**Foldable mini camera quadcopter**

**Who and why**
- A toy importer that supplies large retail chains wants a pocket-sized quadcopter with a camera for beginners.
- The importer reopens the price every year and expects about 3% off each time.

**Volume and price**
- 100,000 a year.
- Ex-works aim: US$13 with battery, without hand controller.

**Size and mass**
- Folded, rotors included: within 100 × 90 × 50 mm.
- Ready to fly: at most 80 g.

**Flight**
- Hovers for 0.11 h (6.6 minutes) on a charge, on about 11 W at 3.7 V.
- Full throttle lifts at least 1.4 times its weight, down to the end of the charge.
- Nothing that folds may shift in flight.
- Bears a hard landing of five times its weight on any one foot.

**Camera**
- Live 720p video to a phone over Wi-Fi.
- View set by hand anywhere from straight down to level.

**Safety**
- EN 71-1 and EN IEC 62115.
- Must not be able to fly while it charges.
- A rotor that strikes something gives way; a blocked rotor stops all motors within 0.5 s.

**Must fit**
- The USB Micro-B charging lead that the importer already packs.
- The importer's clip-on rotor guards. Each needs three upright pegs, 2.4 mm across and 2.4 mm high, 7.7 mm from the rotor axis: one pointing outward along the arm, the others 136° to either side.
- The battery is changed without tools, with a pull of at most 15 N.

**Where it is used**
- Indoors, and outdoors in still, dry air.

**Our shop and suppliers**
- In house: toolroom, plastics moulding, pad printing, ultrasonic welding, board assembly and hand-assembly lines.
- Nearby suppliers: stampings, die castings, turned and headed parts, wire springs, gears, die-cut sheet, brushed and brushless motors, cells, radio modules and packaging.

**Design reasoning**

**What 11 W and 6.6 minutes ask of the rotors**

Hovering at 11 W for 0.11 h takes 1.21 Wh. A 3.7 V, 0.43 Ah lithium polymer cell holds 1.59 Wh, so the flight uses 76% of it. I budget 60 g for the craft.

Large, slow rotors save power. I choose 74 mm: each blade reaches 32.5 mm from a pivot 4.7 mm off the axis. Front and rear rotor axes stand 89 mm apart, which leaves 14 mm between the tips. Rotors of 55 mm would suit direct drive, but at equal efficiency the motors' 9.2 W grows to 9.2 × 74/55 = 12.4 W. The craft then takes about 14 W, against 11 allowed, and 0.11 h would drain nearly the whole cell.

**Turning a large rotor with a small motor**

Each rotor needs about 1.4 N mm at 10,000 rpm in hover. A 6 × 20 mm coreless brushed motor gives 0.56 N mm per ampere and idles on 0.08 A. Driving directly, it would draw 1.4/0.56 + 0.08 = 2.6 A and turn 2.6² × 0.75 Ω = 5 W into heat. Through 32:9 gearing it draws about 0.85 A and loses 0.5 W. Four motors at 2.7 V and 0.85 A take 9.2 W. The video board adds 0.9 W, which leaves 0.9 W of the 11 W for the other electronics and the losses in switches and leads.

At the controller's limit of 1.6 A, the rotor gets 0.56 × 1.52 × 3.56 × 0.88 = 2.7 N mm; I rate the peak at 2.6. Brushless motors would avoid brush wear, but four three-phase controllers don't suit a US$13 product.

The motor lies along the arm, and a PA6 pinion turns an acetal crown gear above it. The gear sits above the pinion so that lift and tooth force both push it against the upper bush. A 1.5 mm stainless steel shaft runs in two oiled bronze bushes. At 12,000 rpm it rubs at 0.94 m/s, so ball bearings aren't worth their price.

**Four arms beside one short body**

Each arm reaches 48 mm from its pivot, and its guard foot brings that to 57 mm. If all four folded at one level, two arms end to end would need about 115 mm, against 100 allowed. Side by side, they would add a 13.4 mm pod on each side and exceed 90 mm in width.

So the arms fold at two levels. The rear arms' tops are at 12.3 mm and the front arms' at 31.6 mm. The folded rear rotors end at 21.3 mm and the front arms begin at 23.1 mm, which leaves 1.8 mm, or 0.8 mm where a screw head hangs below the arm. An upright 20 mm motor in an 8.5 mm deep arm would use up that gap, which is a second reason to lay it flat.

The high front arms carry legs; the tail stands on feet under the body. The price is a fixed order: the rear arms fold first, because the front legs come to rest where the open rear arms stand.

**Hinges that hold and carry wires**

Each arm root has a stub above and below. The upper stub has a 3.3 mm bore, through which the motor's plug, 3.2 mm over its corners, passes on the pivot axis. The leads therefore twist but don't stretch. A washer-head screw holds the lower stub, so the arms stand before the body is closed.

An acetal spring with two fingers serves each pair of arms and presses into notches in their barrels. I estimate 20 N mm of hold, still to be tested, against a rotor reaction of at most 2.6 N mm.

A landing at five times 80 g puts 3.9 N on a leg. The arm is weakest at the step to its shallow root, 38.5 mm inboard of the leg. There 3.9 × 38.5 = 150 N mm on a section modulus of 10.6 mm³ gives 14 MPa, without counting the cover. ABS yields near 40 MPa.

**Blades that give way**

The blades are PP and turn freely on 2.2 mm posts. Spinning throws them out, and a knock folds them back. At 12,000 rpm a 0.22 g blade, centred 20 mm out, pulls 0.00022 × 1257² × 0.020 = 7 N. The post is held at both ends, by hub and cap. Fixed blades would pass every blow on to the gear teeth.

**A battery that charges only outside**

The pack slides in from the tail, and its Micro-B socket is in its nose. The socket can be reached only with the pack out, so the craft can't fly while charging, and no interlock is needed.

The latch is a tongue of the pack's own base. Lifting its 1.0 mm barb takes about 7.5 N, and the 34° holding ramp turns that into a pull of about 10 N. A separate door would add a moulding and a hinge.

Four motors at 1.6 A and the video board draw 6.7 A at most. The cell bears 10.7 A and the battery connector 8 A.

**Camera, boards and wiring**

The camera swings on two trunnions, and rubber rings hold it by friction where the hand leaves it. A bought Wi-Fi video board lies in the belly, where it can be reached through a cover.

A moulded deck roofs the battery and carries the flight board. A shunt for each motor lets the controller limit its current, and stop all four after 0.2 s at that limit. Forks grip the front motors' leads, and ribs on the deck's skirts guide the rear ones.

**Moulds that serve the price**

At 100,000 a year, every plastic piece is injection moulded. ABS serves the housings, with walls of about 1 mm and draft in the mould's direction. Arms and covers need no slides; the upper shell needs one, for its tail window. One arm moulding fits front right and rear left, and its mirror image the other two corners. Each arm carries the three guard pegs. The rotor shaft is headed from wire, which avoids turning its collar from thicker bar.

**Building and repairing it**

Motor, gear and shaft go into each arm from below, and a screwed cover closes it. The lower shell receives the rear spring, camera, deck, arms, front spring and boards. The five plugs for motors and head lights press in from above. No wire is fast to the upper shell, so the wired half turns over onto it and four screws close the body. The video board, belly cover and rotors follow, and the battery goes in last.

For service, the rotor caps and the belly cover unscrew on their own. Changing a motor means opening the body, lifting out the arm and taking off its cover.

**Check against the brief**

- **Folded size:** met, about 84 × 77 × 41 mm with the blades laid back along the arms, and 87 mm long if the camera is left level. Nothing latches the blades there.
- **Mass:** met by estimate. Piece by piece it comes nearer 67 g than the 60 g budget, against 80 g allowed; to be weighed.
- **Hover, 0.11 h at 11 W and 3.7 V:** missed at the estimated 67 g, where it takes about 12.7 W by calculation; 11 W would do only at 60 g. To be tested. Before release the mouldings must become lighter and the blades longer, within the room they have open, folded and inside the importer's guards. How far has to be worked out, and thinner walls bear less in a landing. The model still has the heavier mouldings and the shorter blades.
- **Lift of 1.4:** missed at the estimated 67 g, by half charge already. At half charge (12,000/10,000)² gives 1.44; near empty I estimate 1.3. Both are for 60 g, and fall by a tenth at 67 g, to 1.29 and 1.16. The lighter craft and longer blades must make this good too, with full throttle kept under the 1.6 A that stops the motors; to be tested.
- **Folds stay put in flight:** to be tested, also after the acetal has relaxed. The estimated 20 N mm of hold stands against 2.6.
- **Landing:** about 14 MPa in the arm by calculation. Legs, covers, hinges and the tail's feet are to be tested, also with sideways blows.
- **Video and view:** the view is met: the camera tilts from 10° behind straight down to 15° above level. The camera module gives 720p, but that the Wi-Fi board sends it live to a phone isn't shown; its supplier must confirm the format, and the link is to be tested.
- **No flight while charging:** met.
- **Rotor gives way:** met by the free blades.
- **Blocked rotor:** 0.2 s set against 0.5 s; to be tested.
- **EN 71-1 and EN IEC 62115:** to be tested.
- **Micro-B lead:** met.
- **Guards:** the pegs have the right places and height, and taper from 2.4 to 2.3 mm; the clips' hold and the longer blades' clearance inside the guards are to be tested.
- **Battery change:** without tools. The latch takes about 10 N by calculation, and the connector's grip comes on top; to be tested.
- **Indoors, and outdoors in still, dry air:** dry air asks for no seals; flight in both places is to be tested.
- **Volume:** moulded and headed pieces suit 100,000 a year. Mould cavities, and hands for 4.3 million screws a year, have yet to be worked out.
- **Price:** not costed. Brushed motors, plain bushes, shared arms and springs, and moulds with few slides serve it. The 43 screws work against it in labour. Whether US$13 can be reached, and then about 3% less each year, must be reckoned before release.

One fit needs watching. The rotor floats 0.15 mm, while three of the lengths that set the float can vary by 0.08 + 0.05 + 0.05 = 0.18 mm together. A rare worst set would bind, so every rotor shaft is spun by hand before its arm goes on.

design.py (build123d, millimetres) builds the pieces and their assembly, and ends with product, the parts list, where each made piece names the folder of its shop programs. Part 1 of 3:

FILE: design.py
"""Foldable mini camera quadcopter. The nose points to -x; the craft's right side is +y."""
import functools
import math

from build123d import *


WALL = 1.0
ROOF = 1.1
DRAFT = 1.0
LEAST_DRAFT = 0.6
SHUT_DRAFT = 3.0
PLAY = 0.2

# Tapping screws: thread, pilot, clearance hole, boss, counterbore
BODY_THREAD, BODY_PILOT, BODY_CLEAR, BODY_BOSS, BODY_SINK = 1.4, 1.1, 1.65, 3.2, 3.1
FINE_THREAD, FINE_PILOT, FINE_CLEAR, FINE_BOSS, FINE_SINK = 1.2, 0.95, 1.45, 3, 2.7
BODY_SCREW, FINE_SCREW, SHORT_SCREW = 6, 4, 3
PIVOT_THREAD, PIVOT_PILOT, PIVOT_SCREW, PIVOT_WASHER = 1.7, 1.35, 4, (5.5, 0.4)
TIP_ROOM = 0.6
TUBE_D = 5.0

# Body: half outline at the height of its top edge, from the tail to the nose
EDGE_Z = 33
TAIL_X, NOSE_X = 30.4, -48
OUTLINE = [(TAIL_X, 8.7), (28, 12.6), (-8, 14.1), (-16.6, 20.4), (-43, 16.7), (NOSE_X, 12)]
SIDE_DRAFT, TAIL_DRAFT, WAIST_R = 3, 8, 4
CREST_X, CREST_Z, CROWN_ALONG, CROWN_ACROSS = -5, 35.8, 230, 140
EDGE_R = 0.5
SHOULDER = [(27.2, 12.6), (24.3, 21.5), (13.8, 21.5), (9.5, 12.6)]
SHOULDER_GABLE, SHOULDER_R = [(23, 14.9), (11, 16.7)], 2
FRONT_SEAM_Z, SKIRT_Z, REAR_SEAM_Z = 28.5, 22.5, 11.3
SEAM = [(-5.3, FRONT_SEAM_Z), (-5, SKIRT_Z), (4.5, SKIRT_Z), (7, REAR_SEAM_Z)]
PANEL = [(22.8, 5.2, 1.5), (25.4, 6.9, 1), (25.4, 10.3, 1.5), (0, 11.2, 100), (-20.3, 10.3, 4.5)]
PANEL_NOSE = (-21, 0, 50)
GROOVE_W, GROOVE_DEPTH = 0.4, 0.25

# Lower shell and belly cover
TRAY_Z, REAR_FLOOR_Z, LEDGE = 23.1, 3.8, 1.3
CHIN_ANGLE, QUARTER_ANGLE, TRANSOM_ANGLE, TRANSOM_X = 41, 18, 38, 32.6
TUB_FRONT, TUB_REAR, TUB_HALF, TUB_Z = -31.7, 8, 12.5, 9.6
TUNNEL_HALF, TUNNEL_Z, TUNNEL_TOP = 11.4, 10.6, 23.4
FRONT_SCREW, FRONT_SCREW_Z = (-35, 14.8), 25.5
REAR_SCREW, REAR_SCREW_Z = (25.2, 13), 8.5
REGISTER = 0.6
FOOT_D, REAR_FOOT = 3.6, (22, 6.5)
LEAD_SLOT_X, LEAD_SLOT = -28.2, (4.4, 17)
RAIL_X, RAIL_Y, DECK_REST_X, LEAD_IN = 17.6, 8.8, 22.7, 0.6  # under the battery
BELLY_Z, BELLY_KNEE_Z, BELLY_HALF, BELLY_KEEL_HALF, BELLY_KEEL_X = 3, 8.3, 12.6, 10.5, (-18.5, 7)
BELLY_SCREWS, BELLY_SCREW_Z = [(-13.5, 5.5), (2, -5.5)], 5
BELLY_VENTS, BELLY_VENT, BELLY_VENT_X, BELLY_VENT_PITCH = 4, (9, 1.2), -5.5, 2.4
BELLY_LIP, VIDEO_BOSS, VIDEO_SPIGOT = 0.7, 3.6, 2.4

# Deck: the roof and the sides of the battery's bay; it carries the flight board
DECK_X, DECK_SKIRT_X, DECK_LIP, BAY_PLAY = (-20.6, 30.3), (6.5, 27.6), 2, 0.15
DECK_SCREW, DECK_EAR, DECK_POST, DECK_RELIEF = (-22.8, 8.7), 3.6, 3.5, (1.5, 18.8)
DECK_WINDOW, DECK_WINDOW_X = (16, 11), (-3, 16)
CHANNEL_X, CHANNEL = 19.4, (1.1, 0.8)  # for the rear motors' leads

# Lights and button
NOSE_WINDOW_X, NOSE_WINDOW_TOP, NOSE_LENS_END = -43.9, 30.3, -41
NOSE_RIB_Y = 7.4
TAIL_WINDOW = [(7.2, 31.5), (7.2, 29.9), (6.6, 29.4), (4.6, 29.4), (3, 30.6)]
TAIL_BEVEL = (0.9, 1.1)  # round the window: length, flare
TAIL_LENS_X, TAIL_LENS_HALF, TAIL_LENS_TOP = 28.3, 7.9, 31.8
TAIL_LED, PRISM_W, PRISM_Z = (26.6, 5.8), 2.6, (28.8, 29.4, 31.5)  # its underside, and the foot and top of its mirror
BUTTON_X, BUTTON_D = -7, 6.4
BUTTON_TRAVEL, BUTTON_LIFT = 0.25, 0.3  # it rests on the switch, with room above its flange
BUTTON_FLANGE_D, BUTTON_FLAT, BUTTON_SEAT_Z, BUTTON_GUIDE_Z = 8, 3.5, 34.4, 31.9

# Boards
BOARD_T = 0.8
BOARD_Z, BOARD_X, BOARD_HALF, BOARD_CORNER = 26.5, (-13.5, 28.2), 11, 2
BOARD_SCREWS = [(-1.5, 8.4), (-1.5, -8.4), (23.5, 6)]
BAROMETER, SENSOR_FOAM, SENSOR_FOAM_R, SENSOR_FOAM_SQUEEZE, CHIMNEY_Z = (5, -6.5), (6, 6, 6), 1, 0.2, 30.8
SWITCH, SWITCH_H = (3, 4, 1.5), 2
LIGHT_Z, LIGHT_X, LIGHT_BOARD, LIGHT_CORNER, LIGHT_SCREW = 27.9, -42.2, (6, 24.4), 1.4, (-1, 10.2)
VIDEO_Z, VIDEO_X, VIDEO_BOARD, VIDEO_SOCKET = 5.8, -5.5, (22, 17), (-13.9, -5.75)
# JST ACH, 1.2 mm pitch, 2 A: the plug is pressed in from above, and its leads leave level
ACH_PITCH, ACH_X, ACH_H, ACH_SIDE, ACH_PLUG_X, ACH_WIRE_Z = 1.2, (-2, 2.3), 1.4, 0.7, (-1.3, 2.6), 0.8
MOTOR_SOCKETS = {"front": ((-9.8, 7.6), 0), "rear": ((16.2, 7.6), 180)}  # place, way of the leads
SUPPLY_PADS = [(-11.8, 1.5), (-11.8, -1.5)]
LIGHT_PADS = [(-12, 3.9), (-10.4, 3.9)]
VIDEO_PADS = [(-12, -3.9), (-10.4, -3.9), (-8.8, -3.9)]
AERIAL_PAD = (25.6, -8.6)

# Arms, each about its own pivot: x along the arm, z = 0 at its top
REACH, OFFSET = 48, 5
POD = (REACH, OFFSET)
ARM_W, ARM_H, ARM_EDGE_R = 8.6, 8.5, 0.4
ROOT_TOP, ROOT_BOTTOM, BARREL_R = -1.2, -7, 4
CREASE, CREASE_ANGLE, CREASE_RUN = 11.5, 40, 1.2
ROOT_OPEN_EDGE = [(7, OFFSET + ARM_W / 2), (2, 6.9), (-0.7, 3.8)]
ROOT_FOLD_EDGE = [(2.2, -3.2), (8.1, OFFSET - ARM_W / 2)]
COVER_T = 1.05
STUB_PLAY, STUB_FLOAT, STUB_CHAMFER = 0.2, 0.1, 0.3
TOP_STUB_D, TOP_STUB_H, BARREL_BORE, WIRE_BORE = 5.1, 1.9, 4.8, 3.3  # a motor's plug passes through
LOW_STUB_D, LOW_COLLAR_D, PIVOT_BOSS_D, PIVOT_BEARING = 4, 6, 6.4, 3
SOCKET_D, SOCKET_GAP = 7.2, 1.4
LEAD_WAY, LEAD_LIFT = {"front": -25, "rear": -76}, 1.1  # from the pivot, clear of the side that bears in a landing; height over the arm
FORK_AT, FORK, FORK_SLOT = 7.5, (1.2, 3.2), 1.1
POD_R, DOME_R, DOME_TOP_R, DOME_H = 6.7, 5, 2.9, 2.3
DOME_WELL_D, DOME_WELL_Z = 4.6, 0.8
VENT, VENT_X, VENT_PITCH = (2, 1.1), 32.5, (4.5, 3.6)
LUG_CIRCLE, LUG_ANGLE, LUG_D, PEG_D, PEG_TOP = 7.7, 136, 3.4, 2.4, -2.7
LUG_TOP = -5.1
LUGS = [0, LUG_ANGLE, -LUG_ANGLE]
ARM_SCREW_X, LEAD_Y, LEAD_D = 15.2, 2.2, 0.6
LEG_AT, LEG_TURN = (1.3, 0.9), 45
LEG_TOP, LEG_TIP = (3.5, 2), (2.3, 1.2)  # radius of the round side, depth of the flanks
LEG_CHANNEL = (1.1, 1.4)
# pivot, height of the arm's top, direction when open, fold
HINGES = {"front": ((-22, 16.3), 31.6, 112, 112), "rear": ((18, 17.3), 12.3, 63, 117)}

# Detents: one spring with two fingers serves a pair of arms, and holds each with about 20 N mm
DETENT_ANGLE, NOTCH_R, NOTCH_DEPTH, DETENT_PRELOAD = 125, 1.1, 0.45, 0.5
FINGER_T, FINGER_H, FINGER_Z, FINGER_GAP = (1.1, 2), 3, {"front": -3.4, "rear": -4.7}, 0.4
FINGER_EYE, FINGER_KNEE, FINGER_EYE_D, YOKE_W = (5, 10.5), (8.2, 10.5), 3.4, 2.8

# Drive: 0620 coreless motor lying in the arm, pinion, crown gear, rotor shaft
MOTOR_D, MOTOR_L, MOTOR_FACE, MOTOR_Z = 6, 20, 41.3, -4.3
MOTOR_SHAFT_D, MOTOR_SHAFT_L = 0.8, 3.4
CRADLES, CRADLE_PRESS = (24.5, 39.4), 0.08
MODULE, PINION_TEETH, CROWN_TEETH, PRESSURE_ANGLE, PINION_SHIFT = 0.3, 9, 32, 20, 0.3
RATIO = CROWN_TEETH / PINION_TEETH
PINION_X, PINION_L, PINION_TIP, PINION_ROOM = 42.4, 2.2, MODULE * (PINION_TEETH / 2 + 1 + PINION_SHIFT), 0.35
PINION_COLLAR = (2.8, 0.9)  # lengthens its grip on the plain shaft
# The rotor is drawn as it flies, lifted against the upper bush. Pushed down by its float onto the lower bush, it still has backlash.
ROTOR_FLOAT, BACKLASH = 0.15, 0.04
SEAT_BAND, FLOAT_BAND = 0.08, 0.05  # plus or minus, on the lengths that set the float: the arm's bush seat; the gear's hub and the shaft's collar
CROWN_RADII, CROWN_ROOT, CROWN_TIP, CROWN_LAND, CROWN_DISC = (4.7, 5, 5.3), 1.95, 1.2, 0.1, 0.9
BUSH_D, BUSH_L, BUSH_BORE, TOP_BUSH_Z, BUSH_BOSS_D = 3, 1.5, 1.53, -1.3, 5
CROWN_HUB_D, CROWN_HUB_TOP = 3.3, TOP_BUSH_Z
SHAFT_D, SHAFT_Z, COLLAR_D, COLLAR_H = 1.5, (-7.2, 4.5), 2.4, 0.55
HUB_SEAT_D = 1.3  # its knurl passes through the bush
PINION_PRESS, BUSH_PRESS, KNURL_PRESS = 0.04, 0.04, 0.02  # the knurls' crests stand 0.04 higher

# Rotors
HUB, HUB_CORNER = (15.6, 6.4), 2.8
HUB_FOOT_Z, HUB_PLATE_Z, HUB_DECK_Z, CAP_Z, CAP_TOP = 1.1, 4.5, 5.6, 7.3, 9
HUB_BOSS_D, COLUMN_D, COLUMN_TOP, CAP_SEAT_Z = 3.9, 3.5, 7.2, 8
BLADE_PIVOT, POST_D, POST_TOP = 4.7, 2.2, 7.9
EYE_R, EYE_BORE, EYE_Z = 2.4, 2.4, (5.7, 7.2)
# The blade stands at 22 to 23 degrees from its widest chord to its tip.
# span, leading edge y and z, trailing edge y and z, camber, thickness, and that at the shoulders and at the edges
BLADE_ROWS = [(1.5, 2.4, 6.45, -2.4, 6.45, 0, 1.4, 1.35, 1.2), (4.6, 2.5, 6.5, -3, 6.3, 0.1, 1.3, 1, 0.7), (7.5, 2.6, 6.8, -4.6, 4.7, 0.45, 1.15, 0.8, 0.3),
              (11.2, 2.8, 7, -6.6, 3, 0.7, 1, 0.78, 0.25), (31.3, 3.3, 6.8, -4, 3.9, 0.45, 0.9, 0.78, 0.25), (32.1, 2.6, 6.6, -3.2, 4.3, 0.3, 0.85, 0.78, 0.25), (32.5, 1.2, 6.2, -1.8, 5, 0.1, 0.8, 0.75, 0.25)]
BLADE_TAPER = (0.05, 0.09)  # share of the chord from each edge to its shoulder; short, so that the mould fills
BLADE_AHEAD, BLADE_BEHIND = 117, 114
# hinge, side, direction of the hub, swing of each blade from radial
CORNERS = {"front left": ("front", -1, 64, (-109, -85)), "front right": ("front", 1, 101, (-62, -40)),
           "rear left": ("rear", -1, 27, (-77, -49)), "rear right": ("rear", 1, -4, (-24, -107))}

# Camera, about its pivot, looking down
TILT_X, TILT_Z, TILT_RANGE = -38.3, 17, (-10, 105)
CAMERA, CAMERA_CORNER, CAMERA_FACE, CAMERA_RIM, CAMERA_CAP_TOP = (10.6, 15), 2.4, -11.2, 1.8, 4.2
LENS_RING_D, LENS_BORE, LENS_RING_Z = 7.6, 5.6, -13.3
MODULE_BOX, LENS_D = (8, 8, 3.6), 5.5
TRUNNION_D, TRUNNION_END, RING_Y, RING_CORD, RING_SQUEEZE = 3, 10.6, 9.8, 1.2, 0.35
RING_GRIP = 0.15
RIBBON_W, RIBBON_T, RIBBON_Z = 5, 0.2, 1.2
CHEEK_X, CHEEK_Y, CHEEK_Z, CHEEK_R, BAY_X = -42.5, (7.9, 11.9), 13, 2, -44.4

# Battery
PACK_X, PACK_END_HALF, PACK_Z, PACK_CORNER = (-20.7, 33.7), 11.25, (10.6, 23.2), 1.6
PACK_END_DRAFT = 4
PACK_HALF, PACK_STEP_X, PACK_NOSE, PACK_LEAD_IN, CASE_T, BASE_T = 10.1, 29.4, 1.5, 0.8, 1.1, 1.2  # inside the craft
CELL, CELL_X, CELL_Z = (40.5, 17.5, 8.5), 11, 12.9  # 851738 pouch at its largest, with its protection circuit
CELL_FOAM, CELL_PAD, CELL_PAD_GAP, CELL_FOAM_R = (30, 14, 1), (6, 15, 1.5), 1, 1
BULKHEAD_TOP = 19
LATCH_X, LATCH_HALF, LATCH_SLIT, BARB = (17.8, 31.25), 6.5, 1, 1
BARB_RAMP, BARB_CREST, BARB_LEAD_IN = 1.5, 0.3, 2.2  # along the tongue, from its tip
LATCH_SWING, PULL_LIP = 5, (1.2, 12, 1.1)
CONNECTOR, PIN_Y, PIN_D, PIN_L, FUNNEL = (5, 6, 3.5), 1.25, (0.8, 1), 3.8, 0.4
PLUG_EAR_Y, PLUG_EAR_Z = 4.8, 14.3
CHARGE_X, CHARGE_BOARD, CHARGE_CORNER = -15.5, (7.9, 17.8), 1
CHARGE_PAD_X, CELL_PAD_Y, SENSE_PAD_Y, CHARGE_LED_Y = 2.55, 3.5, 5.8, 6.4  # on that board
USB, USB_MOUTH, USB_PROUD = (5, 7.5, 2.6), (3.5, 6.9, 1.85), 0.7  # USB Micro-B receptacle

LOW = (Align.CENTER, Align.CENTER, Align.MIN)
HIGH = (Align.CENTER, Align.CENTER, Align.MAX)
CUT, COMMON = Mode.SUBTRACT, Mode.INTERSECT
SEAM_Z = COVER_T - ARM_H
COLLAR_Z = (SEAM_Z + BUSH_L + ROTOR_FLOAT, SEAM_Z + BUSH_L + ROTOR_FLOAT + COLLAR_H)
LOW_STUB_END = ROOT_BOTTOM - PLAY - PIVOT_BEARING - STUB_FLOAT
DECK_TOP, BAY_HALF = TUNNEL_TOP + WALL, PACK_HALF + BAY_PLAY
PACK_FLOOR = PACK_Z[0] + BASE_T
CHARGE_Z = PACK_FLOOR + CONNECTOR[2]
CELL_FRONT, CELL_REAR = CELL_X - CELL[0] / 2, CELL_X + CELL[0] / 2
LIGHT_SCREWS = [(LIGHT_X + LIGHT_SCREW[0], side * LIGHT_SCREW[1]) for side in (1, -1)]
PLUG_X = PACK_X[0] - PLAY - CONNECTOR[0] / 2
BOARD_TOP = BOARD_Z + BOARD_T


# ---------------------------------------------------------------- sketches and features that recur

def tan(degrees):
    return math.tan(math.radians(degrees))


def toward(length, degrees, start=(0, 0)):
    return (start[0] + length * math.cos(math.radians(degrees)), start[1] + length * math.sin(math.radians(degrees)))


def both_sides(half):
    return [*half, *((x, -y, *rest) for x, y, *rest in reversed(half))]


def about_z(half):
    return [*half, *((-y, z) for y, z in reversed(half))]


def grown(points, by):
    """An anticlockwise polygon with every side moved outward."""
    normals = [(Vector(b) - Vector(a)).normalized().rotate(Axis.Z, -90) for a, b in zip(points, points[1:] + points[:1])]
    return [tuple(Vector(p) + (m + n) * by / (1 + m.dot(n)))[:2] for p, m, n in zip(points, normals[-1:] + normals, normals)]


def polygon(points, plane=Plane.XY):
    """A closed sketch; a third number rounds that corner."""
    corners = [p[:2] for p in points]
    clockwise = sum((b[0] - a[0]) * (b[1] + a[1]) for a, b in zip(corners, corners[1:] + corners[:1])) > 0
    with BuildSketch(plane) as sketch:
        Polygon(*(corners[::-1] if clockwise else corners), align=None)
        for x, y, radius in (p for p in points if len(p) == 3):
            fillet(sketch.vertices().sort_by_distance((x, y, 0))[0], radius)
    return sketch.sketch


def rectangle(x0, x1, y0, y1, *radius):
    return polygon([(x0, y0, *radius), (x1, y0, *radius), (x1, y1, *radius), (x0, y1, *radius)])


def upright(part):
    return part.faces().filter_by(lambda f: abs(f.normal_at().Z) < 1e-6)


def drafted(sketch, root, tip, angle=DRAFT):
    """A sketch extruded from the height root to the height tip, narrowing as it goes; a negative angle widens it."""
    way = (0, 0, math.copysign(1, tip - root))
    with BuildPart() as prism:
        extrude(sketch.moved(Pos(Z=root)), abs(tip - root), dir=way)
        if angle:
            draft(upright(prism), Plane((0, 0, root), z_dir=way), angle)
    return prism.part


def across(profile, half=40):
    """A side profile (x, z) extruded to both sides."""
    with BuildPart() as prism:
        extrude(polygon(profile, Plane.XZ), half, both=True)
    return prism.part


def pegs(places, root, tip, d, angle=None, mode=Mode.ADD):
    """Bosses or cored holes of diameter d at the height tip; long ones widen toward the height root."""
    height = abs(tip - root)
    angle = (LEAST_DRAFT if height > 3 else 0) if angle is None else angle
    with Locations(*(Plane((x, y, root), x_dir=(1, 0, 0), z_dir=(0, 0, tip - root)) for x, y in places)):
        if angle:
            Cone(d / 2 + height * tan(angle), d / 2, height, align=LOW, mode=mode)
        else:
            Cylinder(d / 2, height, align=LOW, mode=mode)


def pilots(places, face, tip, d):
    """Cored holes for tapping screws, of diameter d halfway, each with a lead-in."""
    taper = abs(tip - face) * tan(LEAST_DRAFT)
    pegs(places, face, tip, d - taper, LEAST_DRAFT, CUT)
    lead_ins(places, face, math.copysign(1, tip - face), d + taper - 0.01)


def lead_ins(places, z, inward, d, size=0.2):
    """Chamfers at the mouths of holes that run from the height z in the direction inward."""
    pegs(places, z, z + inward * size, d, 45, CUT)


def mirrored(part):
    with BuildPart() as other:
        add(part)
        mirror(about=Plane.XZ, mode=Mode.REPLACE)
    return other.part


def pair(part):
    return [part, mirrored(part)]


# ---------------------------------------------------------------- places

def hand(corner):
    """1 for arms A and anticlockwise rotors (front right, rear left), -1 for arms B and clockwise rotors."""
    hinge, side = CORNERS[corner][:2]
    return side if hinge == "front" else -side


def arm_place(corner):
    hinge, side = CORNERS[corner][:2]
    (x, y), z, direction, _ = HINGES[hinge]
    return Location((x, side * y, z), (0, 0, side * direction))


def on_arm(corner, x, y, z=0, folded=False):
    fold = -hand(corner) * HINGES[CORNERS[corner][0]][3] * folded
    return (arm_place(corner) * Rot(Z=fold) * Pos(x, hand(corner) * y, z)).position


def on_finger(hinge, u, v):
    """A place in plan at the right-hand detent finger: u from the pivot toward its nose, v along the finger."""
    return tuple(on_arm(hinge + " right", *toward(v, DETENT_ANGLE + 90, toward(u, DETENT_ANGLE))))[:2]


def finger_z(hinge, face):
    return HINGES[hinge][1] + FINGER_Z[hinge] + face * FINGER_H / 2


def root_window(hinge, root, tip):
    """What the root of an arm sweeps; its two ends are the stops."""
    corner = hinge + " right"
    opened = [(30, ROOT_OPEN_EDGE[0][1]), *ROOT_OPEN_EDGE]
    folded = [*ROOT_FOLD_EDGE, (16, ROOT_FOLD_EDGE[-1][1]), (16, 20)]
    points = [on_arm(corner, *p) for p in opened] + [on_arm(corner, *p, folded=True) for p in folded]
    return drafted(polygon([(p.X, p.Y) for p in points]), root, tip, -SHUT_DRAFT)


# ---------------------------------------------------------------- upper shell

@functools.cache
def crown(inset):
    axis = Axis((CREST_X, 0, CREST_Z - CROWN_ALONG), (0, 1, 0))
    with BuildPart() as body:
        with BuildSketch(Plane.YZ.offset(CREST_X), mode=Mode.PRIVATE) as section:
            with Locations((0, CREST_Z - CROWN_ACROSS)):
                Circle(CROWN_ACROSS - inset)
            Rectangle(60, 2 * CREST_Z + 10, mode=COMMON)
        revolve(section.sketch.rotate(axis, -16), axis, 32)
    return body.part


@functools.cache
def flanks(inset):
    with BuildPart() as body:
        plan = [(x, y, WAIST_R + inset) if corner[0] == OUTLINE[2][0] else (x, y) for (x, y), corner in zip(grown(both_sides(OUTLINE), -inset), both_sides(OUTLINE))]
        extrude(polygon(plan).moved(Pos(Z=REAR_FLOOR_Z)), CREST_Z)
        tail = upright(body).filter_by(lambda f: f.normal_at().X > 0.8)
        draft(tail, Plane.XY.offset(EDGE_Z), TAIL_DRAFT)
        draft(upright(body), Plane.XY.offset(EDGE_Z), SIDE_DRAFT)
    return body.part


def shoulder_plan(inset):
    return polygon([(x, y, SHOULDER_R - inset) if abs(y) > 18 else (x, y) for x, y in grown(both_sides(SHOULDER), -inset)])


@functools.cache
def skin(inset, roof):
    """The upper body with its two rear shoulders, or the room inside it."""
    with BuildPart() as shoulders:
        add(drafted(shoulder_plan(inset), REAR_SEAM_Z, 18, SIDE_DRAFT))
        gable = [(y, z - roof) for y, z in SHOULDER_GABLE]
        extrude(polygon(about_z([(gable[0][0], 0), *gable]), Plane.YZ), 40, mode=COMMON)
        if not inset:
            fillet(shoulders.edges().filter_by(lambda e: e.bounding_box().min.Z > 14 and abs(e.center().Y) > 14), EDGE_R)
    with BuildPart() as body:
        add(flanks(inset))
        add(crown(roof), mode=COMMON)
        if not inset:
            fillet(body.faces().sort_by(Axis.Z)[-1].edges(), EDGE_R)
        add(shoulders.part)
    return body.part


def below_seam(shift=0):
    return across([(-70, FRONT_SEAM_Z), *((x + s * shift, z) for (x, z), s in zip(SEAM, (-1, -1, 1, 1))), (60, REAR_SEAM_Z), (60, -20), (-70, -20)], 50)


def upper_notches():
    """The openings in the rim: front arms, nose lens, battery."""
    slot_top = HINGES["front"][1] + ROOT_TOP + PLAY
    return [*pair(root_window("front", slot_top, FRONT_SEAM_Z - 1)),
            drafted(rectangle(NOSE_X - 3, NOSE_WINDOW_X, -19, 19), NOSE_WINDOW_TOP, FRONT_SEAM_Z - 1, -SHUT_DRAFT),
            drafted(rectangle(27.5, 36, -TUNNEL_HALF, TUNNEL_HALF), TUNNEL_TOP, REAR_SEAM_Z - 1, -LEAST_DRAFT)]


def tail_outline(grow, x):
    return polygon(grown(about_z(TAIL_WINDOW)[::-1], grow), Plane.YZ.offset(x))


def tail_window(end):
    """The opening with its bevelled surround, out to x = end."""
    length, flare = TAIL_BEVEL
    with BuildPart() as window:
        loft([tail_outline(0, TAIL_LENS_X), tail_outline(0, TAIL_X), tail_outline(flare, TAIL_X + length), tail_outline(flare, end)], ruled=True)
    return window.part


def button_flange(grow):
    with BuildSketch() as flange:
        Circle(BUTTON_FLANGE_D / 2 + grow)
        split(bisect_by=Plane.YZ.offset(BUTTON_FLAT + grow), keep=Keep.BOTTOM)
    return flange.sketch


@functools.cache
def make_upper_shell():
    over = CREST_Z + 1
    mouths = {hinge: HINGES[hinge][1] + ROOT_TOP + PLAY for hinge in HINGES}
    with BuildPart() as inside:
        pegs(both_sides([FRONT_SCREW]), over, FRONT_SEAM_Z - REGISTER, BODY_BOSS)
        pegs(both_sides([REAR_SCREW]), over, REAR_SEAM_Z, BODY_BOSS - 0.2)
        x, y = FRONT_SCREW
        add(pair(drafted(rectangle(x - WALL / 2, x + WALL / 2, y, y + 2.8), FRONT_SEAM_Z + 0.2, over, -LEAST_DRAFT)))
        # Sockets for the arms' hollow stubs, each with a gap for the motor's leads
        for hinge, top in (("front", over), ("rear", 18)):
            pivot, mouth = HINGES[hinge][0], mouths[hinge]
            with BuildPart(mode=Mode.PRIVATE) as socket:
                pegs([pivot], top, mouth, SOCKET_D)
                pegs([pivot], mouth, top, TOP_STUB_D + STUB_PLAY, 0, CUT)
                add(drafted(rectangle(0, 6, -SOCKET_GAP / 2, SOCKET_GAP / 2).moved(Location(pivot, LEAD_WAY[hinge])), top, mouth, -DRAFT), mode=CUT)
            add(pair(socket.part))
        # Ribs that hold the camera's trunnions down and press on its friction rings
        hold = rectangle(TILT_X - 0.6, TILT_X + 0.6, CHEEK_Y[0] + 0.15, TRUNNION_END)
        add(pair(drafted(hold, TILT_Z + TRUNNION_D / 2 + RING_CORD - RING_SQUEEZE, over, -LEAST_DRAFT)))
        add(pair(drafted(hold & rectangle(-50, 0, 0, RING_Y - 0.8), TILT_Z + TRUNNION_D / 2 + 0.25, TILT_Z + 3, 0)))
        # Chimney that holds the foam on the barometer, with a rib for its floor
        half = SENSOR_FOAM[0] / 2 - SENSOR_FOAM_SQUEEZE
        chimney = rectangle(-half - 0.9, half + 0.9, -half - 0.9, half + 0.9, 1.4) - rectangle(-half, half, -half, half, 0.5)
        add(drafted(chimney.moved(Pos(*BAROMETER)), CHIMNEY_Z, over, -LEAST_DRAFT))
        add(drafted(rectangle(-half - 0.3, half + 0.3, -0.4, 0.4).moved(Pos(*BAROMETER)), BOARD_TOP + SENSOR_FOAM[2], over, 0))
        # Ribs that hold the deck's tail down, and ribs behind the nose lens
        add(pair(drafted(rectangle(TAIL_LENS_X + 0.4, TAIL_X + 1, TAIL_LENS_HALF + 0.4, TAIL_LENS_HALF + 1.2), DECK_TOP + 0.05, over, -LEAST_DRAFT)))
        add(pair(drafted(rectangle(NOSE_X + 2, NOSE_X + 4, NOSE_RIB_Y - WALL / 2, NOSE_RIB_Y + WALL / 2), FRONT_SEAM_Z + 0.3, over, -LEAST_DRAFT)))
        # Guide sleeve of the button
        pegs([(BUTTON_X, 0)], over, BUTTON_GUIDE_Z, BUTTON_FLANGE_D + 2.1)
        add(drafted(button_flange(0.12).moved(Pos(BUTTON_X, 0)), BUTTON_SEAT_Z + BUTTON_LIFT, BUTTON_GUIDE_Z, 0), mode=CUT)
        add(drafted(rectangle(BUTTON_X, BUTTON_X + BUTTON_FLAT + 0.5, -0.8, 0.8), BUTTON_SEAT_Z + BUTTON_LIFT, BUTTON_GUIDE_Z, 0), mode=CUT)  # clears the button's gate mark
        add(skin(0.4, 0.5), mode=COMMON)
    with BuildPart() as groove:
        with BuildSketch() as line:
            add(polygon([*PANEL, PANEL_NOSE, *both_sides(PANEL)[len(PANEL):]]))
            offset(amount=-GROOVE_W, mode=CUT)
        extrude(line.sketch.moved(Pos(Z=EDGE_Z - 2)), 6)
        add(crown(GROOVE_DEPTH), mode=CUT)
    with BuildPart() as shell:
        add(skin(0, 0))
        add(skin(WALL, ROOF), mode=CUT)
        add(below_seam(), mode=CUT)
        add(upper_notches(), mode=CUT)
        add(drafted(button_flange(0.12).moved(Pos(BUTTON_X, 0)), BUTTON_SEAT_Z + BUTTON_LIFT, BUTTON_GUIDE_Z, 0), mode=CUT)
        add(inside.part)
        add([groove.part, tail_window(TAIL_X + 2)], mode=CUT)
        pegs([(BUTTON_X, 0)], over, BUTTON_SEAT_Z - 0.5, BUTTON_D + 0.35, 0, CUT)
        for hinge, mouth in mouths.items():
            pegs(both_sides([HINGES[hinge][0]]), mouth, mouth + TOP_STUB_H, TOP_STUB_D + STUB_PLAY, 0, CUT)
            lead_ins(both_sides([HINGES[hinge][0]]), mouth, 1, TOP_STUB_D + STUB_PLAY, STUB_CHAMFER)
        for at, face, seat in ((FRONT_SCREW, FRONT_SEAM_Z - REGISTER, FRONT_SCREW_Z), (REAR_SCREW, REAR_SEAM_Z, REAR_SCREW_Z)):
            pilots(both_sides([at]), face, seat + BODY_SCREW + TIP_ROOM, BODY_PILOT)
    return shell.part


def make_nose_lens():
    def band(outer, inner, end):
        ring = polygon(grown(both_sides(OUTLINE), outer)) - polygon(grown(both_sides(OUTLINE), inner))
        return ring & rectangle(NOSE_X - 5, end, -25, 25)

    with BuildPart() as lens:
        with BuildSketch(Plane.XY.offset(FRONT_SEAM_Z + 0.05)):
            add(band(0.1, -1.9, NOSE_WINDOW_X - 0.1))
            add(band(-0.95, -1.9, NOSE_LENS_END))  # tabs behind the wall
        extrude(amount=NOSE_WINDOW_TOP - FRONT_SEAM_Z - 0.1)
    return lens.part


def make_tail_lens():
    with BuildPart() as flange:
        extrude(polygon(about_z([(TAIL_LENS_HALF, BOARD_Z), (TAIL_LENS_HALF, TAIL_LENS_TOP)]), Plane.YZ.offset(TAIL_LENS_X)), 3, dir=(1, 0, 0))
        add(flanks(WALL + 0.02), mode=COMMON)
    with BuildPart() as prism:  # its slope turns the light of the LED beneath into the window's lobe
        (x, y), (under, foot, top) = TAIL_LED, PRISM_Z
        front, back = x - (top - foot) / 2, x + (top - foot) / 2
        add(across([(front, under + 0.1), (front, foot), (back, top), (TAIL_LENS_X + 0.2, top + 0.05), (TAIL_LENS_X + 0.2, under)], PRISM_W / 2).moved(Pos(Y=y)))
    with BuildPart() as lens:
        extrude(tail_outline(-0.05, TAIL_LENS_X), TAIL_X - TAIL_LENS_X, dir=(1, 0, 0))
        add([flange.part, *pair(prism.part)])
    return lens.part


def make_power_button():
    centre = [(0, 0)]
    with BuildPart() as button:
        pegs(centre, BUTTON_SEAT_Z, CREST_Z, BUTTON_D)
        chamfer(button.edges().group_by(Axis.Z)[-1], 0.2)
        add(drafted(button_flange(0), BUTTON_SEAT_Z, BUTTON_GUIDE_Z + BUTTON_TRAVEL, 0))
        pegs(centre, BUTTON_GUIDE_Z, CREST_Z - ROOF, BUTTON_D - 1.6, 0, CUT)
        pegs(centre, CREST_Z - ROOF, BOARD_TOP + SWITCH_H, 1.6)  # stem
        with BuildSketch(Plane.XY.offset(CREST_Z)):  # the power sign
            Circle(1.9)
            Circle(1.9 - GROOVE_W, mode=CUT)
            with Locations((-1.5, 0)):
                Rectangle(2, 1.4, mode=CUT)
            with Locations((-0.9, 0)):
                Rectangle(2.4, GROOVE_W)
        extrude(amount=-0.15, mode=CUT)
    return button.part


# ---------------------------------------------------------------- lower shell and belly cover

def hull(sketch, top, bottom, sloped, angle):
    """A part of the lower shell: it narrows downward, and its sloped end falls back by the angle."""
    plane = Plane((0, 0, top), z_dir=(0, 0, -1))
    with BuildPart() as body:
        extrude(sketch.moved(Pos(Z=top)), top - bottom, dir=(0, 0, -1))
        draft(upright(body).filter_by(sloped), plane, angle)
        draft(upright(body), plane, DRAFT)
    return body.part


def seam_outline(z, inset):
    """The outline of the upper shell at the height z."""
    return (flanks(inset) & rectangle(-60, 60, -30, 30).moved(Pos(Z=z))).moved(Pos(Z=-z))


def tray(inset, floor, end):
    outline = seam_outline(FRONT_SEAM_Z, inset)
    plan = outline & outline.moved(Pos(X=0.4 * inset)) & rectangle(-60, end, -30, 30)
    return hull(plan, FRONT_SEAM_Z, floor, lambda f: f.normal_at().X < -0.6, CHIN_ANGLE)


def stern(inset, floor):
    """Under the battery, the rim of its sloping transom is the catch for the latch."""
    plan = (seam_outline(REAR_SEAM_Z, inset) + shoulder_plan(inset)) & rectangle(TUB_REAR + inset, 60, -30, 30)
    rim = TRANSOM_X - inset / math.cos(math.radians(TRANSOM_ANGLE))
    with BuildPart() as body:
        add(hull(plan, REAR_SEAM_Z, floor, lambda f: f.center().X > OUTLINE[1][0] and f.normal_at().X > 0.5, QUARTER_ANGLE))
        add(across([*((rim + (z - TUNNEL_Z) * tan(TRANSOM_ANGLE), z) for z in (0, 15)), (60, 15), (60, 0)]), mode=CUT)
    return body.part


def cheek(inset):
    with BuildPart() as body:
        plan = rectangle(CHEEK_X + inset, TUB_FRONT + 0.6 - 2 * inset, CHEEK_Y[0] + inset, CHEEK_Y[1] - inset)
        add(drafted(plan, TRAY_Z + (2 if inset else 0.5), CHEEK_Z + inset, LEAST_DRAFT))
        fillet(body.edges().group_by(Axis.Z)[0].sort_by(Axis.X)[0], CHEEK_R - inset)
    return body.part


def ramp(x):
    """A lead-in for the battery's nose, on the edge of the floor at x."""
    return across([(x - LEAD_IN, TUNNEL_Z + 0.05), (x + 0.1, TUNNEL_Z - LEAD_IN), (x + 0.3, TUNNEL_Z + 0.05)], PACK_HALF + 0.05)


@functools.cache
def lower_rooms():
    """All that is hollow in the lower shell, and open from above."""
    front_floor, rear_floor, saddle = TRAY_Z + LEDGE, REAR_FLOOR_Z + LEDGE, TRUNNION_D / 2 + 0.05
    with BuildPart() as slot:
        with BuildSketch(Plane.XZ.offset(1.5 - CHEEK_Y[0])):
            with Locations((TILT_X, TILT_Z)):
                Circle(saddle)
                Polygon((saddle, 0), (saddle + 0.4, 8), (-saddle - 0.4, 8), (-saddle, 0), align=None)
        extrude(amount=-3.2)
        add(drafted(rectangle(TILT_X - 5, TILT_X + 5, CHEEK_Y[0] - 0.2, CHEEK_Y[1]), TILT_Z - 2, FRONT_SEAM_Z, -SHUT_DRAFT), mode=COMMON)
    return [tray(WALL + 0.1, front_floor, -3), stern(WALL + 0.05, rear_floor),
            drafted(rectangle(TUB_FRONT + WALL + 0.1, 36, -TUNNEL_HALF, TUNNEL_HALF), TUNNEL_Z, FRONT_SEAM_Z - 1, -LEAST_DRAFT),
            drafted(rectangle(BAY_X, TUB_FRONT, -CHEEK_Y[0], CHEEK_Y[0]), TRAY_Z - 0.3, FRONT_SEAM_Z - 1, 0),
            *pair(cheek(WALL)), *pair(slot.part), ramp(TRANSOM_X), ramp(TUB_REAR + WALL + 0.05),
            *pair(root_window("front", front_floor, FRONT_SEAM_Z + 1)), *pair(root_window("rear", rear_floor, REAR_SEAM_Z + 1))]


def screw_wells():
    """The counterbores of the four shell screws and the hollows of the deck's posts, open from below."""
    with BuildPart() as wells:
        pegs(both_sides([DECK_SCREW]), TUB_Z - 0.1, DECK_RELIEF[1], DECK_RELIEF[0])
        pegs(both_sides([FRONT_SCREW]), TRAY_Z - 0.1, FRONT_SCREW_Z, BODY_SINK)
        pegs(both_sides([REAR_SCREW]), REAR_FLOOR_Z - 0.1, REAR_SCREW_Z, BODY_SINK)
    return wells.part


@functools.cache
def make_lower_shell():
    front_floor, rear_floor = TRAY_Z + LEDGE, REAR_FLOOR_Z + LEDGE
    rear_eye = on_finger("rear", *FINGER_EYE)
    finger_seat = finger_z("rear", -1)
    plug_screws = both_sides([(PLUG_X, PLUG_EAR_Y)])
    with BuildPart() as liner:  # the lip inside the upper shell's skirt
        add(across([(-7, SKIRT_Z), (SEAM[2][0], SKIRT_Z), SEAM[3], (TUB_REAR + WALL, REAR_SEAM_Z), (TUB_REAR + 0.4, front_floor), (-7, front_floor)]))
        add(flanks(WALL + 0.12), mode=COMMON)
    with BuildPart() as inside:
        pegs(both_sides([FRONT_SCREW]), front_floor - 0.2, FRONT_SEAM_Z, TUBE_D)
        pegs(both_sides([REAR_SCREW]), REAR_FLOOR_Z, REAR_SEAM_Z, TUBE_D - 0.3)
        add(lower_rooms()[2], mode=CUT)
        pegs(both_sides([rear_eye]), rear_floor, finger_seat, BODY_BOSS)
        pegs(plug_screws, TUNNEL_Z, PLUG_EAR_Z, FINE_BOSS)
        pegs(LIGHT_SCREWS, front_floor - 0.2, LIGHT_Z, FINE_BOSS)
        # Battery: two rails from the transom, and end stops on the deck's posts, which are webbed to the wall; rests for the deck's skirts
        add(pair(drafted(rectangle(RAIL_X, TRANSOM_X, RAIL_Y - 0.45, RAIL_Y + 0.45), TUNNEL_Z, rear_floor - 0.2, -LEAST_DRAFT) & stern(0.5, rear_floor - 0.2)))
        pegs(both_sides([DECK_SCREW]), TUNNEL_Z, TUNNEL_TOP, DECK_POST)
        x, y = DECK_SCREW
        add(pair(drafted(rectangle(x, PACK_X[0], y - 0.65, y + 0.65), TUNNEL_Z, TUNNEL_TOP, LEAST_DRAFT)))
        add(pair(drafted(rectangle(x - 0.65, x + 0.65, y, TUNNEL_HALF + 0.4), TUNNEL_Z, TUNNEL_TOP, LEAST_DRAFT)))
        add(pair(drafted(rectangle(DECK_REST_X - 0.45, DECK_REST_X + 0.45, RAIL_Y, TUNNEL_HALF + 1.2), TUNNEL_Z, rear_floor - 0.2, -LEAST_DRAFT)))
        # Forks that grip the front motors' leads, in line with the gaps of the sockets
        (pivot, arm_top), (thick, wide) = HINGES["front"][:2], FORK
        at_fork, lead_z = Location(toward(FORK_AT, LEAD_WAY["front"], pivot), LEAD_WAY["front"]), arm_top + LEAD_LIFT
        add(pair(drafted(rectangle(-thick / 2, thick / 2, -wide / 2, wide / 2).moved(at_fork), lead_z + 0.7, front_floor - 0.2, -LEAST_DRAFT)))
        add(pair(drafted(rectangle(-thick, thick, -FORK_SLOT / 2, FORK_SLOT / 2).moved(at_fork), lead_z - LEAD_D / 2 - 0.05, lead_z + 1, -SHUT_DRAFT)), mode=CUT)
        # Cheeks that grip the camera's rings, so that it stays in until the upper shell is on
        throat = TRUNNION_D / 2 + RING_CORD - RING_GRIP
        for x0, x1 in ((CHEEK_X + WALL - 0.3, TILT_X - throat), (TILT_X + throat, TILT_X + throat + 0.9)):
            add(pair(drafted(rectangle(x0, x1, CHEEK_Y[0] + 0.7, CHEEK_Y[1] - 0.7), TILT_Z + 1, CHEEK_Z + WALL - 0.2, -LEAST_DRAFT)))
    with BuildPart() as shell:
        add(tray(0, TRAY_Z, -4))
        add(below_seam(0.1), mode=COMMON)
        add(drafted(rectangle(TUB_FRONT, TUB_REAR + 0.6, -TUB_HALF, TUB_HALF), TRAY_Z + 0.2, TUB_Z, LEAST_DRAFT))
        add([liner.part, stern(0, REAR_FLOOR_Z), *pair(cheek(0))])
        for room in lower_rooms():
            add(room, mode=CUT)
        add(inside.part)
        pegs(both_sides([rear_eye, REAR_FOOT]), REAR_FLOOR_Z, 0, FOOT_D - 0.4, 3)
        # Spigots that locate the video board, and a lip inside the belly cover
        pegs(BELLY_SCREWS, TUB_Z, VIDEO_Z + BOARD_T, VIDEO_BOSS, 0)
        pegs(BELLY_SCREWS, VIDEO_Z + BOARD_T, VIDEO_Z + 0.1, VIDEO_SPIGOT - 0.2, 8)
        lip = belly_rim(WALL + 0.15) - belly_rim(2 * WALL + 0.05) - rectangle(TUB_FRONT, TUB_FRONT + 4, -LEAD_SLOT[1] / 2 - 1, LEAD_SLOT[1] / 2 + 1)
        add(drafted(lip, TUB_Z, TUB_Z - BELLY_LIP, 0))
        # Bearings of the arms' lower stubs; the front ones are webbed to the tub
        for hinge, floor in (("front", front_floor), ("rear", rear_floor)):
            pegs(both_sides([HINGES[hinge][0]]), floor - LEDGE, floor - PIVOT_BEARING, PIVOT_BOSS_D, 3)
        x, y = HINGES["front"][0]
        add(pair(drafted(rectangle(x - 2, x + 2, TUB_HALF - 0.3, y), TRAY_Z, front_floor - PIVOT_BEARING + 0.2, 0)))
        add(screw_wells(), mode=CUT)
        pegs(both_sides([FRONT_SCREW]), FRONT_SEAM_Z, FRONT_SEAM_Z - REGISTER, BODY_BOSS + 0.15, 15, CUT)
        pegs(both_sides([FRONT_SCREW]), FRONT_SEAM_Z, FRONT_SCREW_Z, BODY_CLEAR, 0, CUT)
        pegs(both_sides([REAR_SCREW]), REAR_SEAM_Z, REAR_SCREW_Z, BODY_CLEAR, 0, CUT)
        for hinge, floor in (("front", front_floor), ("rear", rear_floor)):
            pegs(both_sides([HINGES[hinge][0]]), floor, floor - PIVOT_BEARING, LOW_STUB_D + STUB_PLAY, 0, CUT)
            lead_ins(both_sides([HINGES[hinge][0]]), floor, -1, LOW_STUB_D + STUB_PLAY, STUB_CHAMFER)
        for places, face, tip, pilot in ((both_sides([rear_eye]), finger_seat, finger_z("rear", 1) - BODY_SCREW - TIP_ROOM, BODY_PILOT),
                                         (plug_screws, PLUG_EAR_Z, PLUG_EAR_Z + WALL - FINE_SCREW - TIP_ROOM, FINE_PILOT),
                                         (both_sides([DECK_SCREW]), TUNNEL_TOP, DECK_TOP - FINE_SCREW - TIP_ROOM, FINE_PILOT),
                                         (LIGHT_SCREWS, LIGHT_Z, LIGHT_Z + BOARD_T - SHORT_SCREW - TIP_ROOM, FINE_PILOT),
                                         (BELLY_SCREWS, VIDEO_Z + 0.1, BELLY_SCREW_Z + FINE_SCREW + TIP_ROOM, FINE_PILOT)):
            pilots(places, face, tip, pilot)
        with BuildSketch(Plane.XY.offset(TUB_Z)):  # for the ribbon and the video lead
            with Locations((LEAD_SLOT_X, 0)):
                RectangleRounded(*LEAD_SLOT, 1)
        extrude(amount=WALL, mode=CUT)
    return shell.part


def belly_rim(inset):
    return rectangle(TUB_FRONT + 0.2 + inset, TUB_REAR - 0.1 - inset, inset - BELLY_HALF, BELLY_HALF - inset)


def belly(inset):
    top, rim = TUB_Z - 0.1, belly_rim(inset)
    keel = rectangle(BELLY_KEEL_X[0] + 0.2 * inset, BELLY_KEEL_X[1] - 0.9 * inset, 0.75 * inset - BELLY_KEEL_HALF, BELLY_KEEL_HALF - 0.75 * inset)
    knee = BELLY_KNEE_Z + 0.65 * inset
    with BuildPart() as body:
        loft([rim.moved(Pos(Z=knee)), keel.moved(Pos(Z=BELLY_Z + inset))], ruled=True)
        add(drafted(rim, knee, top, 0))
    return body.part


def belly_wells():
    with BuildPart() as wells:
        pegs(BELLY_SCREWS, BELLY_Z - 0.1, BELLY_SCREW_Z, FINE_SINK)
    return wells.part


def make_belly_cover():
    with BuildPart() as cover:
        add(belly(0))
        add(belly(WALL), mode=CUT)
        pegs(BELLY_SCREWS, BELLY_Z + WALL, VIDEO_Z, TUBE_D - 0.5)
        add(belly_wells(), mode=CUT)
        pegs(BELLY_SCREWS, VIDEO_Z, BELLY_SCREW_Z, FINE_CLEAR, 0, CUT)
        with BuildSketch(Plane.XY.offset(BELLY_Z)):
            with Locations((BELLY_VENT_X, 0)), GridLocations(BELLY_VENT_PITCH, 0, BELLY_VENTS, 1):
                SlotOverall(*BELLY_VENT, rotation=90)
        extrude(amount=WALL, mode=CUT)
    return cover.part


# ---------------------------------------------------------------- deck

def below_deck():
    """Seen from the side: a lip runs along the battery's top edge, and a skirt parts it from the rear motors' leads."""
    (start, end), lip = DECK_SKIRT_X, TUNNEL_TOP - DECK_LIP
    return across([(-50, TUNNEL_TOP), (PACK_X[0] + 0.3, TUNNEL_TOP), (PACK_X[0] + 0.8, lip), (start - 1.2, lip), (start, TUNNEL_Z), (end, TUNNEL_Z), (end + 0.7, TUNNEL_TOP), (60, TUNNEL_TOP), (60, -10), (-50, -10)])


def bay():
    """The battery's room, flared at the tail."""
    end = DECK_SKIRT_X[1]
    return drafted(polygon(both_sides([(end + 1, BAY_HALF + 0.5), (end - 1, BAY_HALF), (PACK_X[0] - 1, BAY_HALF)])), TUNNEL_Z, TUNNEL_TOP, LEAST_DRAFT)


def make_deck():
    (front, rear), half, (slot, depth) = DECK_X, BAY_HALF + WALL, CHANNEL
    spring_screws, spring_seat = both_sides([on_finger("front", *FINGER_EYE)]), finger_z("front", -1)
    with BuildPart() as deck:
        add(drafted(polygon(both_sides([(rear, half - 2.5), (rear - 1.5, half), (front, half)])), TUNNEL_Z, DECK_TOP, LEAST_DRAFT))
        # Two ribs on each skirt grip a rear motor's leads
        for side in (1, -1):
            add(pair(drafted(rectangle(CHANNEL_X + side * slot / 2, CHANNEL_X + side * (slot / 2 + 1.2), half - 0.5, half + depth), TUNNEL_Z, DECK_TOP, LEAST_DRAFT)))
        with BuildSketch(Plane.XY.offset(TUNNEL_TOP)):
            with Locations(*both_sides([(DECK_SCREW[0] + 1.5, DECK_SCREW[1])])):
                SlotCenterToCenter(3, DECK_EAR)
        extrude(amount=WALL)
        add([below_deck(), bay()], mode=CUT)
        with BuildSketch(Plane.XY.offset(TUNNEL_TOP)):
            with Locations(*((x, 0) for x in DECK_WINDOW_X)):
                RectangleRounded(*DECK_WINDOW, 2)
            with Locations(*both_sides([DECK_SCREW])):
                Circle(FINE_CLEAR / 2)
        extrude(amount=WALL, mode=CUT)
        pegs(BOARD_SCREWS, DECK_TOP, BOARD_Z, FINE_BOSS)
        pegs(spring_screws, DECK_TOP, spring_seat, BODY_BOSS)
        pilots(BOARD_SCREWS, BOARD_Z, TUNNEL_TOP, FINE_PILOT)
        pilots(spring_screws, spring_seat, TUNNEL_TOP, BODY_PILOT)
    return deck.part


# ---------------------------------------------------------------- arms

def below_step(beam_z, root_z, shift=0):
    """All that lies under a level that steps, along the slanted crease, from the root's height to the beam's."""
    crease = CREASE + shift
    return across([(-40, root_z), (crease - CREASE_RUN, root_z), (crease, beam_z), (90, beam_z), (90, -60), (-40, -60)], 90).rotate(Axis.Z, CREASE_ANGLE)


def below_arm_seam():
    return below_step(SEAM_Z, ROOT_BOTTOM + COVER_T, 0.9)


def lug_places():
    return [toward(LUG_CIRCLE, a, POD) for a in LUGS]


def arm_screws():
    return [(ARM_SCREW_X, OFFSET), *lug_places()]


def notch_places():
    """Open and folded. A front arm meets its stop a little before the second notch, whose flank presses it there."""
    centre = BARREL_R + NOTCH_R - NOTCH_DEPTH
    return [toward(centre, DETENT_ANGLE + turn) for turn in (0, HINGES["rear"][3])]

def arm_plan():
    return polygon([(REACH, OFFSET + ARM_W / 2), *ROOT_OPEN_EDGE, *ROOT_FOLD_EDGE, (REACH, OFFSET - ARM_W / 2)])


def lug_plan():
    """The three feet of the guard pegs, webbed to the pod."""
    with BuildSketch() as lugs:
        for angle, place in zip(LUGS, lug_places()):
            with Locations(Location(toward(-0.8, angle, place), angle)):
                SlotCenterToCenter(1.6, LUG_D)
    return lugs.sketch


@functools.cache
def arm_rooms():
    """The channel for motor and leads, the barrel's bore, the pinion's tunnel and the gear chamber."""
    inner = ARM_W / 2 - WALL - 0.05
    channel = [(MOTOR_FACE, OFFSET + inner), (7.4, OFFSET + inner), (2.6, 5.9), (-0.6, 1.9), (1.3, -1.6), (7.7, OFFSET - inner), (MOTOR_FACE, OFFSET - inner)]
    with BuildPart() as room:
        add(drafted(polygon(channel), -ARM_H, 0, LEAST_DRAFT))
        pegs([(0, 0)], -ARM_H, 0, BARREL_BORE)
        add(below_step(-WALL, ROOT_TOP - WALL, 0.9), mode=COMMON)
        with BuildSketch(Plane.XZ, mode=Mode.PRIVATE) as chamber:
            Polygon((0, -ARM_H), (POD_R - WALL + 0.05, -ARM_H), (POD_R - WALL - 0.05, -1.3), (DOME_R - 0.8, -0.8), (3.3, 0.3), (0, 0.3), align=None)
        revolve(chamber.sketch.moved(Pos(*POD)), Axis((*POD, 0), (0, 0, 1)))
        tunnel = PINION_TIP + PINION_ROOM
        add(drafted(rectangle(MOTOR_FACE - 0.5, PINION_X + 1.5, OFFSET - tunnel, OFFSET + tunnel, 0.4), MOTOR_Z + tunnel, -ARM_H, -DRAFT))
    return room.part


def motor_vents():
    with BuildSketch() as vents:
        with Locations((VENT_X, OFFSET)), GridLocations(*VENT_PITCH, 3, 2):
            SlotOverall(*VENT)
    return vents.sketch


def motor_bed(grow):
    with BuildPart() as bed:
        with BuildSketch(Plane.YZ.offset(MOTOR_FACE)):
            with Locations((OFFSET, MOTOR_Z)):
                Circle(MOTOR_D / 2 + grow)
        extrude(amount=-MOTOR_L)
    return bed.part


@functools.cache
def make_arm_a():
    side = (OFFSET - ARM_W / 2 + 0.5, OFFSET + ARM_W / 2 - 0.5)
    with BuildPart() as pod:
        with BuildSketch(Plane.XZ):
            with BuildLine():
                rim = POD_R + SEAM_Z * tan(DRAFT)
                Polyline((DOME_TOP_R, DOME_H), (0, DOME_H), (0, SEAM_Z), (POD_R, SEAM_Z), (rim, -0.8))
                RadiusArc((rim, -0.8), (rim - 0.6, -0.1), -0.8)
                Line((rim - 0.6, -0.1), (DOME_R, 0.2))
                RadiusArc((DOME_R, 0.2), (DOME_TOP_R, DOME_H), -2.6)
            make_face()
        revolve(axis=Axis.Z)
    with BuildPart() as guard_peg:
        with BuildSketch(Plane.XZ):
            add(polygon([(0, LUG_TOP), (PEG_D / 2, LUG_TOP), (PEG_D / 2 - 0.05, PEG_TOP, 0.9), (0, PEG_TOP)]))
        revolve(axis=Axis.Z)
    with BuildPart() as ribs:  # cradles and rear end stop of the motor
        for x in CRADLES:
            add(drafted(rectangle(x - WALL / 2, x + WALL / 2, *side), MOTOR_Z - 0.7, -WALL, -LEAST_DRAFT))
        add(motor_bed(-CRADLE_PRESS / 2), mode=CUT)
        grip = (MOTOR_D - CRADLE_PRESS) / 2
        add(drafted(rectangle(0, REACH, OFFSET - grip, OFFSET + grip), MOTOR_Z, -ARM_H, 0), mode=CUT)
        back = MOTOR_FACE - MOTOR_L - 0.1
        add(drafted(rectangle(back - 1.2, back, *side), MOTOR_Z + 1.5, -WALL, 0))
    with BuildPart() as comb:  # its two slots keep the motor's leads off the screw
        add(drafted(rectangle(ARM_SCREW_X - WALL / 2, ARM_SCREW_X + WALL / 2, *side), MOTOR_Z - 0.6, -WALL, -LEAST_DRAFT))
        with Locations(*((ARM_SCREW_X, OFFSET + y, MOTOR_Z + LEAD_D / 2 + 0.05) for y in (LEAD_Y, -LEAD_Y))):
            Box(2 * WALL, LEAD_D + 0.04, 2, align=HIGH, mode=CUT)
    with BuildPart() as arm:
        add(drafted(arm_plan(), SEAM_Z, 0))
        fillet(arm.edges().group_by(Axis.Z)[-1].filter_by(Axis.X), ARM_EDGE_R)
        pegs([(0, 0)], SEAM_Z, 0, 2 * (BARREL_R + SEAM_Z * tan(LEAST_DRAFT)))
        add(below_step(0.5, ROOT_TOP, 0.5), mode=COMMON)
        pegs([POD], 0, -0.3, 2 * POD_R + 1.2, 30, CUT)
        add(pod.part.moved(Pos(*POD)))
        add(drafted(lug_plan(), SEAM_Z, LUG_TOP, 0))
        with Locations(*lug_places()):
            add(guard_peg.part)
        pegs([toward(POD_R, a, POD) for a in (0, LUG_ANGLE + 2, -LUG_ANGLE - 2)], LUG_TOP, PEG_TOP - 0.6, 1.5, DRAFT)
        pegs([(0, 0)], ROOT_TOP, ROOT_TOP + TOP_STUB_H, TOP_STUB_D)
        chamfer(arm.edges().filter_by(GeomType.CIRCLE).filter_by(lambda e: (e.arc_center - Vector(0, 0, ROOT_TOP + TOP_STUB_H)).length < 0.01), STUB_CHAMFER)
        add([below_arm_seam(), arm_rooms()], mode=CUT)
        pegs(notch_places(), 0, SEAM_Z, 2 * NOTCH_R, LEAST_DRAFT, CUT)
        pegs([(0, 0)], ROOT_TOP + TOP_STUB_H, ROOT_TOP - WALL, WIRE_BORE, 0, CUT)
        lead_ins([(0, 0)], ROOT_TOP + TOP_STUB_H, -1, WIRE_BORE)
        add([ribs.part, comb.part])
        pegs([(ARM_SCREW_X, OFFSET)], -WALL, SEAM_Z, FINE_BOSS)
        pegs([POD], 0.4, TOP_BUSH_Z + 0.2, BUSH_BOSS_D)
        pegs([POD], TOP_BUSH_Z, TOP_BUSH_Z + BUSH_L, BUSH_D - BUSH_PRESS, 0, CUT)
        lead_ins([POD], TOP_BUSH_Z + 0.2, 1, BUSH_D - BUSH_PRESS, 0.3)
        pegs([POD], 0, DOME_H, SHAFT_D + 0.5, 0, CUT)
        pegs([POD], DOME_H, DOME_WELL_Z, DOME_WELL_D, 0, CUT)
        pilots(arm_screws()[:1], SEAM_Z, -WALL - 0.1, FINE_PILOT)
        pilots(arm_screws()[1:], SEAM_Z, FINE_SCREW - ARM_H + TIP_ROOM, FINE_PILOT)
        extrude(motor_vents(), -WALL, mode=CUT)
    return arm.part


def make_arm_b():
    return mirrored(make_arm_a())


def leg_section(radius, flank, channel, z):
    with BuildSketch(Plane.XY.offset(z)) as channel_section:
        with BuildLine():
            ThreePointArc((0, -radius), (radius, 0), (0, radius))
            Polyline((0, radius), (-flank, radius), (-flank, channel), (-0.1, channel))
            ThreePointArc((-0.1, channel), (channel - 0.1, 0), (-0.1, -channel))
            Polyline((-0.1, -channel), (-flank, -channel), (-flank, -radius), (0, -radius))
        make_face()
    return channel_section.sketch.moved(Pos(*POD) * Location(LEG_AT, LEG_TURN))


@functools.cache
def make_rear_left_arm_cover():
    inner = ARM_W / 2 - WALL - 0.15
    root_seam = ROOT_BOTTOM + COVER_T
    with BuildPart() as saddles:
        for x in CRADLES:
            add(drafted(rectangle(x - WALL / 2, x + WALL / 2, OFFSET - inner, OFFSET + inner), SEAM_Z, SEAM_Z + 1.3, 0))
        add(motor_bed(-0.015), mode=CUT)
    with BuildPart() as cover:
        with BuildSketch(Plane.XY.offset(-ARM_H)):
            add([arm_plan(), lug_plan()])
            Circle(BARREL_R)
            with Locations(POD):
                Circle(POD_R)
            with Locations(*notch_places()):
                Circle(NOTCH_R, mode=CUT)
        extrude(amount=ARM_H / 2)
        add(below_arm_seam(), mode=COMMON)
        add(below_step(-ARM_H - 0.5, ROOT_BOTTOM, 0.4), mode=CUT)
        add(saddles.part)
        # Stub with its thrust collar and its screw's hole, spigots in barrel and pod, seat of the lower bush, outlets for the motor's air
        pegs([(0, 0)], ROOT_BOTTOM, ROOT_BOTTOM - PLAY, LOW_COLLAR_D)
        pegs([(0, 0)], ROOT_BOTTOM - PLAY, LOW_STUB_END, LOW_STUB_D, 0)
        chamfer(cover.edges().filter_by(GeomType.CIRCLE).filter_by(lambda e: (e.arc_center - Vector(0, 0, LOW_STUB_END)).length < 0.01), STUB_CHAMFER)
        pegs([(0, 0)], root_seam, root_seam + 1, BARREL_BORE - 0.2, 5)
        pegs([(0, 0)], root_seam + 1, root_seam, BARREL_BORE - 0.1 - 2 * WALL, 0, CUT)
        pilots([(0, 0)], LOW_STUB_END, root_seam, PIVOT_PILOT)
        pegs([POD], SEAM_Z, SEAM_Z + 0.8, 2 * (POD_R - WALL) - 0.2, 5)
        pegs([POD], SEAM_Z + 0.8, SEAM_Z, 2 * (POD_R - 2 * WALL) - 0.2, 0, CUT)
        pegs([POD], SEAM_Z, SEAM_Z + BUSH_L - 0.2, BUSH_BOSS_D)
        pegs([POD], SEAM_Z + BUSH_L, SEAM_Z, BUSH_D - BUSH_PRESS, 0, CUT)
        lead_ins([POD], SEAM_Z + BUSH_L - 0.2, -1, BUSH_D - BUSH_PRESS, 0.3)
        pegs(arm_screws(), SEAM_Z, -ARM_H, FINE_CLEAR, 0, CUT)
        extrude(motor_vents(), -ARM_H, mode=CUT)
    return cover.part


@functools.cache
def make_front_right_arm_cover():
    with BuildPart() as cover:
        add(make_rear_left_arm_cover())
        loft([leg_section(*LEG_TOP, LEG_CHANNEL[0], -ARM_H), leg_section(*LEG_TIP, LEG_CHANNEL[1], -HINGES["front"][1])], ruled=True)
    return cover.part


def make_rear_right_arm_cover():
    return mirrored(make_rear_left_arm_cover())


def make_front_left_arm_cover():
    return mirrored(make_front_right_arm_cover())
